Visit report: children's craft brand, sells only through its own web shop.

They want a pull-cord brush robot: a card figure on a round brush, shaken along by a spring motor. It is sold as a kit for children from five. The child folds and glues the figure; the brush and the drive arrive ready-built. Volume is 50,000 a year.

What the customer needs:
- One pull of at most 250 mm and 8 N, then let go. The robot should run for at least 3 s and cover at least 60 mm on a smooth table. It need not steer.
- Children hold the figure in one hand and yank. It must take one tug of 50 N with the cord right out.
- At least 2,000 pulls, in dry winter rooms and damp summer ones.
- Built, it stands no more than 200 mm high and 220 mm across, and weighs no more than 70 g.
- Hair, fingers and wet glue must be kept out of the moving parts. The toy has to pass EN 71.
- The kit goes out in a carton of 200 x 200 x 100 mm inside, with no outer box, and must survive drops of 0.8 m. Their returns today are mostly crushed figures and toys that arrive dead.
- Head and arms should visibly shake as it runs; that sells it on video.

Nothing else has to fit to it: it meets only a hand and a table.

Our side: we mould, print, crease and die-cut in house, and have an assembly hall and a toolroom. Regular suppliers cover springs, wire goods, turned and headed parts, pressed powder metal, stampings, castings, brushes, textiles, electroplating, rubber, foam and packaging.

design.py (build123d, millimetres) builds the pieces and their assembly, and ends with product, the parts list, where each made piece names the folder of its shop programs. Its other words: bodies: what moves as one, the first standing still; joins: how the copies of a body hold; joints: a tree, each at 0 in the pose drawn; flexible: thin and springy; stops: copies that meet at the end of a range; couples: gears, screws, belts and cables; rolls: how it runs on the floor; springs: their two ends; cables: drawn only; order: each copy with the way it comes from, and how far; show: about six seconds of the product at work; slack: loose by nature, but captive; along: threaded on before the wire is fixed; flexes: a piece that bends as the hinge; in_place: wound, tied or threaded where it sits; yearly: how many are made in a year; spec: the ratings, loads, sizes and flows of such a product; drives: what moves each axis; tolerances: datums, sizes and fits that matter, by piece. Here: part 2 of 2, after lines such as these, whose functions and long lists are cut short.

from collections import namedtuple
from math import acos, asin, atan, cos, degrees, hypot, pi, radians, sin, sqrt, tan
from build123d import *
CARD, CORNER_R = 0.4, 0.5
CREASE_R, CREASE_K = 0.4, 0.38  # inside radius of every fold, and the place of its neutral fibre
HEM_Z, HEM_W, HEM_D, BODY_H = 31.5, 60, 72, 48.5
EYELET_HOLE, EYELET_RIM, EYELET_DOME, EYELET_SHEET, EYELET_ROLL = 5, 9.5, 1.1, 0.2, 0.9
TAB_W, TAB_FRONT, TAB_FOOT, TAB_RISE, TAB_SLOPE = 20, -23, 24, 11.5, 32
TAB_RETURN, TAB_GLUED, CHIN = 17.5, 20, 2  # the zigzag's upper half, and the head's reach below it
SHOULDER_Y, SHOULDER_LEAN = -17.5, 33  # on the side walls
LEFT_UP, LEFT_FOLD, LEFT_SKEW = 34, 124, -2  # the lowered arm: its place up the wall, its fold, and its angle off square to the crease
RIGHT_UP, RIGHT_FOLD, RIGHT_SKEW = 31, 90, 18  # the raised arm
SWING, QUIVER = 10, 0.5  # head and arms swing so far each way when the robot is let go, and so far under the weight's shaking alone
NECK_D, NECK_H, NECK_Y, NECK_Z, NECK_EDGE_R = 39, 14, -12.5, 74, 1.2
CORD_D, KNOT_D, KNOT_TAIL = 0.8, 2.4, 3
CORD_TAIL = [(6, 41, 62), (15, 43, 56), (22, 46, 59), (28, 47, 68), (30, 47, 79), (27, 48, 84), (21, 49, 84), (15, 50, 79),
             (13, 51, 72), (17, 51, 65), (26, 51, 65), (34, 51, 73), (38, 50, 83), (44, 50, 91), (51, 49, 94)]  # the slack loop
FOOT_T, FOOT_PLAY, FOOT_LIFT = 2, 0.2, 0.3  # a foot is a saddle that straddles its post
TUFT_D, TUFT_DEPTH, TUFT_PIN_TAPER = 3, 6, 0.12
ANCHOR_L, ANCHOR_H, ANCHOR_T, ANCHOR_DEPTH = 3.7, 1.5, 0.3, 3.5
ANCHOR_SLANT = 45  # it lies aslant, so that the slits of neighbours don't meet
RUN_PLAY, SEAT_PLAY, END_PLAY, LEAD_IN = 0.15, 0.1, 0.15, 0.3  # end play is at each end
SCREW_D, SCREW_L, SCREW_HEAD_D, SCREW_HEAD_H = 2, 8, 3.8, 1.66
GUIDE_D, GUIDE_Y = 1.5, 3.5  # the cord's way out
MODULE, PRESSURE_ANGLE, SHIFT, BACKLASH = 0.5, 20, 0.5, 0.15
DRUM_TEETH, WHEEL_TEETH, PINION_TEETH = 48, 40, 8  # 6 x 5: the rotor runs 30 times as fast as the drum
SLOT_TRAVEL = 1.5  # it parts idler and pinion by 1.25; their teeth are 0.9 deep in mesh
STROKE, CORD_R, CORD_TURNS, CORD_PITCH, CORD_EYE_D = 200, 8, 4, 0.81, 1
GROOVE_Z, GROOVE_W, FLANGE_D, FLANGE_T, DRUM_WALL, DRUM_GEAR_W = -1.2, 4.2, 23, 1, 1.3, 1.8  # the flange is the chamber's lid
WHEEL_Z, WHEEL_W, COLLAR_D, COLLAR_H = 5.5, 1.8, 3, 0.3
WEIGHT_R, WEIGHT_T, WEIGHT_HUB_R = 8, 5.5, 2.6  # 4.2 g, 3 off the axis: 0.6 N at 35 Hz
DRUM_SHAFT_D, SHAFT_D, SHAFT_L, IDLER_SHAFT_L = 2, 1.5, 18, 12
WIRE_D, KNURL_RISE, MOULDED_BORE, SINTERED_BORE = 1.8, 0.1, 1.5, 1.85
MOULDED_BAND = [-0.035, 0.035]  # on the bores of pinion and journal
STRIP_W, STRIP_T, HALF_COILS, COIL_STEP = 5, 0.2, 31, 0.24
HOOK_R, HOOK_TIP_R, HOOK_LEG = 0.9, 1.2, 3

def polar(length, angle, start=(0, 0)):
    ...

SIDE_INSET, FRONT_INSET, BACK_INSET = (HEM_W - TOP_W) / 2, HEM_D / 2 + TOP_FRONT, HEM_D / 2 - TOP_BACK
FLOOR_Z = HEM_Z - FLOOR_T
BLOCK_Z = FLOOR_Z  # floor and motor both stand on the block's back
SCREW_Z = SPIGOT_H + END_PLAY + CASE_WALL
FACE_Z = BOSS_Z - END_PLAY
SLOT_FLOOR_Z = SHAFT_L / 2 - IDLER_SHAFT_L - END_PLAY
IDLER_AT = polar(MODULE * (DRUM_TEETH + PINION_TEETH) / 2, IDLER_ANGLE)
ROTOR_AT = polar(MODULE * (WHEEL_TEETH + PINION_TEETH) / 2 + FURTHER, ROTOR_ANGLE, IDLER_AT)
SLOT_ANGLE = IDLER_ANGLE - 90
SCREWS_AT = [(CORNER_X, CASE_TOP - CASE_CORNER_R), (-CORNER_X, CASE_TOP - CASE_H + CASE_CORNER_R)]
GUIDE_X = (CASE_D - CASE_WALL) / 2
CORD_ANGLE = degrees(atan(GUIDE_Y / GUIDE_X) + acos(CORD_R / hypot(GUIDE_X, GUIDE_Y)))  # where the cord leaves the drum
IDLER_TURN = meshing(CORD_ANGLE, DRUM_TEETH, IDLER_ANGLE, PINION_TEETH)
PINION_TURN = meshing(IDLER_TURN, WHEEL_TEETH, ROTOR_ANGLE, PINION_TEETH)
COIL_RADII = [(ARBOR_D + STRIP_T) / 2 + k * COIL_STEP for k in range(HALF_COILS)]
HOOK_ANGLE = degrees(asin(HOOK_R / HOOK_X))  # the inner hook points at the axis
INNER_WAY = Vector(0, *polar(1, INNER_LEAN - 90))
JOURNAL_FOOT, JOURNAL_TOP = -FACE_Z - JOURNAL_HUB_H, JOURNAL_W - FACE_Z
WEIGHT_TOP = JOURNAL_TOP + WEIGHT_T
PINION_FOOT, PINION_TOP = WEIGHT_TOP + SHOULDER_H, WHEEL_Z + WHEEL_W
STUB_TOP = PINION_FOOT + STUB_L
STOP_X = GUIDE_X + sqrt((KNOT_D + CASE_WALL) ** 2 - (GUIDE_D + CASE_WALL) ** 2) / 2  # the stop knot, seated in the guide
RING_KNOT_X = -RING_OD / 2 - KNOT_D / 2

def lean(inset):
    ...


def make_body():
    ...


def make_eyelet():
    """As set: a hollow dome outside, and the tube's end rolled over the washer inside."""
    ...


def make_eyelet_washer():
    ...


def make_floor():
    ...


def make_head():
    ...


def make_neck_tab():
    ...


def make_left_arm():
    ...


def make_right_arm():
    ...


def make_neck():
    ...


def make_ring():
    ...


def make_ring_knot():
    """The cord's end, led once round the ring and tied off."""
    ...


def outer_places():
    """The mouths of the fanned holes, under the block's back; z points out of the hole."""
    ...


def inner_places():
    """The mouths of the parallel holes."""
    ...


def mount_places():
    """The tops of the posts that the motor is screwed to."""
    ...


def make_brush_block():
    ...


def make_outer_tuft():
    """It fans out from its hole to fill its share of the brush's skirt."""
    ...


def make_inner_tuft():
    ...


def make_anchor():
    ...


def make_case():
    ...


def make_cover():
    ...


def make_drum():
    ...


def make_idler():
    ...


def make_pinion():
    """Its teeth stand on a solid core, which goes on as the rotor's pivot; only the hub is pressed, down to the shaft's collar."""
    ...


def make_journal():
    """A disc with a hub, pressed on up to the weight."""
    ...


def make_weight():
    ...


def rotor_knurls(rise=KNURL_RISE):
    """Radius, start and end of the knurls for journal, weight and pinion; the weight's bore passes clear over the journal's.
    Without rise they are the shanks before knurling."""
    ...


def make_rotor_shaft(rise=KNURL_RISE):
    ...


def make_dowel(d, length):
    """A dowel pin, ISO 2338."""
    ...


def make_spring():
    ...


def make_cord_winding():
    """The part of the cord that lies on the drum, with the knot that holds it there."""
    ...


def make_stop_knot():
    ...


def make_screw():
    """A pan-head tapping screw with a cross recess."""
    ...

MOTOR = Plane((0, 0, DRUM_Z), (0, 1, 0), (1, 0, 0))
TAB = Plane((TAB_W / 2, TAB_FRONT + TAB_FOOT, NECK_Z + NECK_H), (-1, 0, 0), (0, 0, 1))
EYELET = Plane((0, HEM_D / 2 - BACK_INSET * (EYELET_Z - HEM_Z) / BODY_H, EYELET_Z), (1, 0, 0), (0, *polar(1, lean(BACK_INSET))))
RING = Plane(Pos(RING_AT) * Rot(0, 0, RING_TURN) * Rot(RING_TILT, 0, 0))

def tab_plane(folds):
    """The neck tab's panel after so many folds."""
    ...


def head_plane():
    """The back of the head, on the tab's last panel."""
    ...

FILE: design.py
def shoulder(side):
    """An arm's tab on its side wall; y points along the tab to the crease."""
    tilt, turn = radians(lean(SIDE_INSET)), radians(SHOULDER_LEAN)
    out, up = Vector(side * cos(tilt), 0, sin(tilt)), Vector(-side * sin(tilt), 0, cos(tilt))
    forward = up * sin(turn) - Vector(0, cos(turn), 0)
    return Plane(Vector(side * HEM_W / 2, SHOULDER_Y, HEM_Z) + up * (LEFT_UP if side > 0 else RIGHT_UP), forward.cross(out), out)


def in_motor(x, y, z=0):
    return list(MOTOR.from_local_coords((x, y, z)))


if __name__ == "__main__":
    motor, block = MOTOR.location, Pos(0, 0, BLOCK_Z)
    outer, inner = make_outer_tuft(), make_inner_tuft()
    anchor, screw = make_anchor(), make_screw()
    in_hole = Rot(0, 0, ANCHOR_SLANT) * Pos(0, ANCHOR_T / 2, -ANCHOR_DEPTH - ANCHOR_H / 2) * Rot(90, 0, 0)
    assembly = Compound(children=[
        block * make_brush_block(),  # Brush block-1
        *[block * place * outer for place in outer_places()],  # Outer tuft
        *[block * place * inner for place in inner_places()],  # Inner tuft
        *[block * place * in_hole * anchor for place in outer_places() + inner_places()],  # Anchor
        motor * make_case(),  # Motor case-1
        motor * make_cover(),  # Motor cover-1
        *[motor * Pos(*at, SCREW_Z) * screw for at in SCREWS_AT],  # Case screw
        *[block * place * Pos(0, 0, FOOT_T) * screw for place in mount_places()],  # Foot screw
        motor * Pos(0, 0, -SHAFT_L / 2) * make_dowel(DRUM_SHAFT_D, SHAFT_L),  # Drum shaft-1
        motor * Pos(0, 0, -FACE_Z) * make_spring(),  # Spiral spring-1
        motor * Rot(0, 0, CORD_ANGLE) * make_drum(),  # Drum-1
        motor * Rot(0, 0, CORD_ANGLE) * make_cord_winding(),  # Cord winding-1
        motor * Pos(*IDLER_AT, SLOT_FLOOR_Z + END_PLAY) * make_dowel(SHAFT_D, IDLER_SHAFT_L),  # Idler shaft-1
        motor * Pos(*IDLER_AT) * Rot(0, 0, IDLER_TURN) * make_idler(),  # Idler-1
        motor * Pos(*ROTOR_AT) * make_rotor_shaft(),  # Rotor shaft-1
        motor * Pos(*ROTOR_AT) * Rot(0, 0, PINION_TURN) * make_pinion(),  # Pinion-1
        motor * Pos(*ROTOR_AT, WEIGHT_TOP - WEIGHT_T / 2) * make_weight(),  # Weight-1
        motor * Pos(*ROTOR_AT) * make_journal(),  # Journal-1
        motor * Pos(STOP_X, GUIDE_Y) * make_stop_knot(),  # Stop knot-1
        RING.location * make_ring(),  # Pull ring-1
        RING.location * make_ring_knot(),  # Ring knot-1
        Pos(0, 0, FLOOR_Z) * make_floor(),  # Floor-1
        Pos(0, 0, HEM_Z) * make_body(),  # Body-1
        EYELET.location * make_eyelet(),  # Eyelet-1
        EYELET.location * make_eyelet_washer(),  # Eyelet washer-1
        Pos(0, NECK_Y, NECK_Z) * make_neck(),  # Neck-1
        TAB.location * make_neck_tab(),  # Neck tab-1
        head_plane().location * make_head(),  # Head-1
        shoulder(1).location * make_left_arm(),  # Left arm-1
        shoulder(-1).location * make_right_arm(),  # Right arm-1
    ])

TUFTS = [f"{name} tuft-{k + 1}" for name, places in (("Outer", outer_places()), ("Inner", inner_places())) for k in range(len(places))]
ANCHORS = [f"Anchor-{k + 1}" for k in range(len(TUFTS))]
HOLES = [Plane(place) for place in outer_places() + inner_places()]
BLUE, GREY, CORD_WHITE = "#2c8db3 plastic", "#8e9094 paint", "#ebe7da plastic"
NYLON = "#e8e0c8 plastic"
TUFT = {"bought": "bundle of PP brush filament 0.25, cut to length", "material": "PP", "finish": BLUE, "flexible": True}
CORD = {"bought": "braided polyester cord 0.8", "material": "fabric", "finish": CORD_WHITE}
BRASS = {"material": "brass", "finish": "brass"}
SCREW = {"bought": f"TAPPING {SCREW_D}x{SCREW_L}"}
ACROSS, ABOVE, ALONG_POSTS = [1, 0, 0], [0, 0, 1], list(-INNER_WAY)
WOUND = -degrees(STROKE / CORD_R)  # the drum's turn with the cord right out
TUG = 50  # newtons, once, with the cord right out: on ring, cord, drum and the motor's mounting
SPRING_MIDDLE = STRIP_W / 2 - FACE_Z
SHAKES, RUN_SECONDS, RUN_MM = 20, 3.8, 90
DYING = 0.8  # what is left of the first swing after each half shake


def shoulder_joint(name, side, copy):
    crease = shoulder(side)
    return {"name": name, "type": "hinge", "on": "frame", "moves": name, "at": list(crease.from_local_coords((0, 0, CARD + CREASE_R))),
            "axis": list(crease.x_dir), "range": [-SWING, SWING], "flexes": copy}


def tufting(tuft, anchor, hole):
    """The bundle is folded round its anchor, and both are driven into the hole."""
    return [{"group": tuft, "steps": [{"put": [tuft]}, {"put": [anchor], "from": list(hole.from_local_coords(polar(1, ANCHOR_SLANT)) - hole.origin), "travel": 2 * TUFT_D}]},
            {"put": ["@" + tuft], "from": list(hole.z_dir), "travel": 2 * TUFT_DEPTH}]


def shake(k):
    """Half a shake of the run: the spring takes the cord in, the robot creeps on, and head and arms swing over.
    It is the jolt of letting go that throws them wide; that dies away to the quiver which the weight keeps up."""
    swing = max(SWING * DYING ** (k - 1), QUIVER) * (-1) ** k * (k < SHAKES)
    return {"move": {"drum": WOUND * (1 - k / SHAKES), "roll": RUN_MM * k / SHAKES, "head": swing, "left arm": swing, "right arm": swing},
            "seconds": RUN_SECONDS / SHAKES, "steady": True}


product = {
    "name": "Pull-cord brush robot",
    "yearly": 50000,
    "pieces": {
        "Brush block": {"folder": "brush_block", "material": "ABS", "finish": BLUE},
        "Outer tuft": TUFT,
        "Inner tuft": TUFT,
        "Anchor": {"bought": f"brush staple: flat brass anchor wire {ANCHOR_H} x {ANCHOR_T}, cut to length", **BRASS},
        "Motor case": {"folder": "motor_case", "material": "ABS", "finish": "white plastic"},
        "Motor cover": {"folder": "motor_cover", "material": "ABS", "finish": "white plastic"},
        "Case screw": SCREW,
        "Foot screw": SCREW,
        "Drum shaft": {"bought": f"ISO2338 {DRUM_SHAFT_D}x{SHAFT_L}"},
        "Spiral spring": {"folder": "spiral_spring", "material": "stainless spring steel 301", "finish": "stainless steel", "flexible": True},
        "Drum": {"folder": "drum", "material": "PA6", "finish": NYLON},
        "Cord winding": CORD,
        "Idler shaft": {"bought": f"ISO2338 {SHAFT_D}x{IDLER_SHAFT_L}"},
        "Idler": {"folder": "idler", "material": "acetal (POM)", "finish": "white plastic"},
        "Rotor shaft": {"folder": "rotor_shaft", "material": "cold-heading steel C10C", "finish": "nickel"},
        "Pinion": {"folder": "pinion", "material": "PA6", "finish": NYLON},
        "Weight": {"folder": "weight", "material": "sintered steel", "finish": "zinc steel"},
        "Journal": {"folder": "journal", "material": "acetal (POM)", "finish": "white plastic"},
        "Stop knot": {**CORD, "bought": "braided polyester cord 0.8, stopper knot"},
        "Pull ring": {"folder": "pull_ring", "material": "acetal (POM)", "finish": "white plastic"},
        "Ring knot": {**CORD, "bought": "braided polyester cord 0.8, tied end"},
        "Floor": {"folder": "floor", "material": "card", "finish": "white paint"},
        "Body": {"folder": "body", "material": "card", "finish": "#d4381a paint"},
        "Eyelet": {"bought": f"short-barrel eyelet for card, {EYELET_HOLE} mm, rim {EYELET_RIM}", **BRASS},
        "Eyelet washer": {"bought": f"backing washer for a {EYELET_HOLE} mm eyelet", **BRASS},
        "Neck": {"folder": "neck", "material": "ABS", "finish": "white plastic"},
        "Neck tab": {"folder": "neck_tab", "material": "card", "finish": "#55565a paint", "flexible": True},
        "Head": {"folder": "head", "material": "card", "finish": "#d4321a paint"},
        "Left arm": {"folder": "left_arm", "material": "card", "finish": GREY, "flexible": True},
        "Right arm": {"folder": "right_arm", "material": "card", "finish": GREY, "flexible": True},
    },
    "bodies": {
        "frame": ["Brush block-1"],
        "drum shaft": ["Drum shaft-1"],
        "drum": ["Drum-1", "Cord winding-1"],
        "idler shaft": ["Idler shaft-1"],
        "idler": ["Idler-1"],
        "rotor": ["Rotor shaft-1", "Pinion-1", "Weight-1", "Journal-1"],
        "ring": ["Pull ring-1", "Ring knot-1", "Stop knot-1"],
        "head": ["Head-1"],
        "left arm": ["Left arm-1"],
        "right arm": ["Right arm-1"],
    },
    "joins": [
        *[[copy, "Brush block-1", "press"] for copy in TUFTS + ANCHORS],
        *[[copy, "Rotor shaft-1", "press"] for copy in ("Pinion-1", "Weight-1", "Journal-1")],
        ["Cord winding-1", "Drum-1", "tie"],
        ["Ring knot-1", "Pull ring-1", "tie"],
        *[["Eyelet-1", copy, "crimp"] for copy in ("Body-1", "Eyelet washer-1")],
        ["Floor-1", "Brush block-1", "glue"],
        *[[copy, "Body-1", "glue"] for copy in ("Floor-1", "Neck-1", "Left arm-1", "Right arm-1")],
        *[[copy, "Neck tab-1", "glue"] for copy in ("Neck-1", "Head-1")],
    ],
    # Crests and moulded bores are held about their drawn sizes, so that every knurl bites
    "tolerances": {
        "Rotor shaft": {"features": [{"at": [r, 0, (start + end) / 2], "size": "js10"} for r, start, end in rotor_knurls()]},
        "Pinion": {"features": [{"at": [MOULDED_BORE / 2, 0, (PINION_FOOT + STUB_TOP) / 2], "size": MOULDED_BAND}]},
        "Journal": {"features": [{"at": [MOULDED_BORE / 2, 0, (JOURNAL_FOOT + JOURNAL_TOP) / 2], "size": MOULDED_BAND}]},
    },
    "joints": [
        # The first 7 degrees of a pull only carry the idler along its slots, out of the rotor's pinion; the spring's return carries it back.
        {"name": "take-up", "type": "hinge", "on": "frame", "moves": "drum shaft", "at": in_motor(0, 0), "axis": ACROSS},
        {"name": "drum", "type": "hinge", "on": "drum shaft", "moves": "drum", "at": in_motor(0, 0), "axis": ACROSS, "range": [WOUND, 0]},
        {"name": "clutch", "type": "slide", "on": "frame", "moves": "idler shaft", "at": in_motor(*IDLER_AT, WHEEL_Z), "axis": [0, *polar(1, SLOT_ANGLE)], "range": [0, SLOT_TRAVEL]},
        {"name": "idler", "type": "hinge", "on": "idler shaft", "moves": "idler", "at": in_motor(*IDLER_AT, WHEEL_Z), "axis": ACROSS},
        {"name": "rotor", "type": "hinge", "on": "frame", "moves": "rotor", "at": in_motor(*ROTOR_AT), "axis": ACROSS},
        {"name": "cord", "type": "slide", "on": "frame", "moves": "ring", "at": in_motor(STOP_X, GUIDE_Y), "axis": [0, 1, 0], "range": [0, STROKE], "slack": True},
        # Head and arms have no pivots and no drive: the card bends as the robot shakes, the head's by twisting the zigzag's return.
        {"name": "head", "type": "hinge", "on": "frame", "moves": "head", "at": list(tab_plane(2).from_local_coords((TAB_W / 2, TAB_RETURN / 2, CARD / 2))),
         "axis": list(tab_plane(2).y_dir), "range": [-SWING, SWING], "flexes": "Neck tab-1"},
        shoulder_joint("left arm", 1, "Left arm-1"),
        shoulder_joint("right arm", -1, "Right arm-1"),
    ],
    "stops": [{"joint": "clutch", "at": end, "between": ["Idler shaft-1", "Motor case-1"]} for end in (0, SLOT_TRAVEL)],
    "couples": [
        {"follows": "cord", "drive": "drum", "ratio": -radians(CORD_R), "drum": "Drum-1", "cable": True},
        # It is the drum's teeth that push the idler along its slots, not the other way round
        {"follows": "take-up", "drive": "clutch", "ratio": -degrees(2 / (MODULE * DRUM_TEETH)), "between": ["Drum-1", "Idler-1"]},
        {"follows": "idler", "drive": "drum", "ratio": -DRUM_TEETH / PINION_TEETH, "between": ["Idler-1", "Drum-1"]},
        {"follows": "rotor", "drive": "idler", "ratio": -WHEEL_TEETH / PINION_TEETH, "between": ["Pinion-1", "Idler-1"]},
    ],
    # Rated is the torque with the cord home and peak with it out; the speed is that at the start of a run.
    "drives": [{"joint": "drum", "by": ["Drum shaft-1", "Drum-1"], "rated": 0.017, "peak": 0.042, "speed": 470}],
    "springs": [{"copy": "Spiral spring-1", "from": ["frame", in_motor(-COIL_RADII[-1] - 2 * HOOK_R, HOOK_LEG, SPRING_MIDDLE)],
                 "to": ["drum", in_motor(*polar(HOOK_TIP_R, -HOOK_ANGLE), SPRING_MIDDLE)]}],
    # It doesn't roll: it creeps on its leaning bristles at about 25 mm/s, and wanders as it goes
    "rolls": {"along": [0, -1, 0], "wheels": []},
    # There are no rails, wires or boards: the hand's pull is the supply, and the cord is the only thing that is routed.
    "cables": [{"d": CORD_D, "finish": CORD_WHITE, "through": [
        ["drum", in_motor(*polar(CORD_R, CORD_ANGLE), GROOVE_Z + CORD_D / 2)],
        ["frame", in_motor(GUIDE_X, GUIDE_Y), [0, 1, 0]],
        ["ring", in_motor(STOP_X, GUIDE_Y), [0, 1, 0]],
        ["ring", in_motor(HEM_D / 2, GUIDE_Y), [0, 1, 0]],
        *[["ring", point] for point in CORD_TAIL],
        ["ring", list(RING.from_local_coords((RING_KNOT_X, 0, 0)))]]}],
    "order": [
        {"put": ["Brush block-1"]},
        *[step for tuft in zip(TUFTS, ANCHORS, HOLES) for step in tufting(*tuft)],
        {"group": "rotor", "steps": [{"put": ["Rotor shaft-1"]},
                                     {"put": ["Weight-1"], "from": [-1, 0, 0], "travel": 15},
                                     {"put": ["Journal-1"], "from": [-1, 0, 0], "travel": 10},
                                     {"put": ["Pinion-1"], "from": ACROSS, "travel": 10}]},
        {"group": "drum", "steps": [{"put": ["Drum-1"]}, {"put": ["Cord winding-1"], "in_place": "wound"}]},
        # The motor is closed slack. The spring is pushed from its keeper sleeve into the chamber, and the drum carries EXTRA_TURNS of cord beyond its stroke;
        # with a turn more, the spring would go solid before the cord runs out.
        # Drum and idler are held in place while their shafts are dropped through them; then they and the rotor stand square on rim, collar and ledge.
        # All teeth and the small bearings are greased, the journal isn't. With the cover screwed down, the cord is drawn out until
        # only the stroke is left on the drum, which completes the preload, and the stop knot is tied. These steps have no words here
        {"group": "motor", "steps": [{"put": ["Motor case-1"]},
                                     *[{"put": [copy], "from": ACROSS, "travel": 25}
                                       for copy in ("Spiral spring-1", "@drum", "Drum shaft-1", "@rotor", "Idler-1", "Idler shaft-1", "Motor cover-1")],
                                     {"put": ["Case screw-1", "Case screw-2"], "from": ACROSS, "travel": 20},
                                     {"put": ["Stop knot-1"], "in_place": "tied"}]},
        {"put": ["@motor"], "from": ALONG_POSTS, "travel": 15},
        {"put": ["Foot screw-1", "Foot screw-2"], "from": ALONG_POSTS, "travel": 15},
        # The eyelet is set in the flat card. The body's corner flaps are glued first; its tongues then find the floor's slots, and the hem flaps are
        # pinched to the floor through the window. The cord is led through the eyelet before the figure comes down over the motor
        {"group": "figure", "steps": [{"put": ["Body-1"]},
                                      {"put": ["Eyelet washer-1"], "from": list(-EYELET.z_dir), "travel": 10},
                                      {"put": ["Eyelet-1"], "from": list(EYELET.z_dir), "travel": 10},
                                      {"put": ["Floor-1"], "from": [0, 0, -1], "travel": 10}]},
        {"put": ["@figure"], "from": ABOVE, "travel": 60},
        {"put": ["Neck-1"], "from": ABOVE, "travel": 15},
        {"put": ["Neck tab-1"], "from": ABOVE, "travel": 10},
        {"put": ["Head-1"], "from": list(head_plane().z_dir), "travel": 20},
        {"put": ["Left arm-1"], "from": list(shoulder(1).z_dir), "travel": 20},
        {"put": ["Right arm-1"], "from": list(shoulder(-1).z_dir), "travel": 20},
        {"put": ["Pull ring-1"], "from": [0, 1, 0], "travel": 20},
        {"put": ["Ring knot-1"], "in_place": "tied"},
    ],
    "show": [{"move": {"clutch": SLOT_TRAVEL}, "seconds": 0.1},
             {"move": {"drum": WOUND}, "seconds": 0.8},
             {"move": {"clutch": 0}, "seconds": 0.1},
             *[shake(k + 1) for k in range(SHAKES)]],
    "spec": {"grams": 50,
             "work": [{"drive": "drum", "by": "spring", "out": "rotor", "travel": -WOUND * DRUM_TEETH * WHEEL_TEETH / PINION_TEETH**2}],
             "loads": [{"on": "Pull ring-1", "newtons": TUG, "way": [0, 1, 0]},
                       {"on": "Motor case-1", "newtons": TUG, "way": [0, 1, 0], "at": in_motor(GUIDE_X, GUIDE_Y)}]},
}
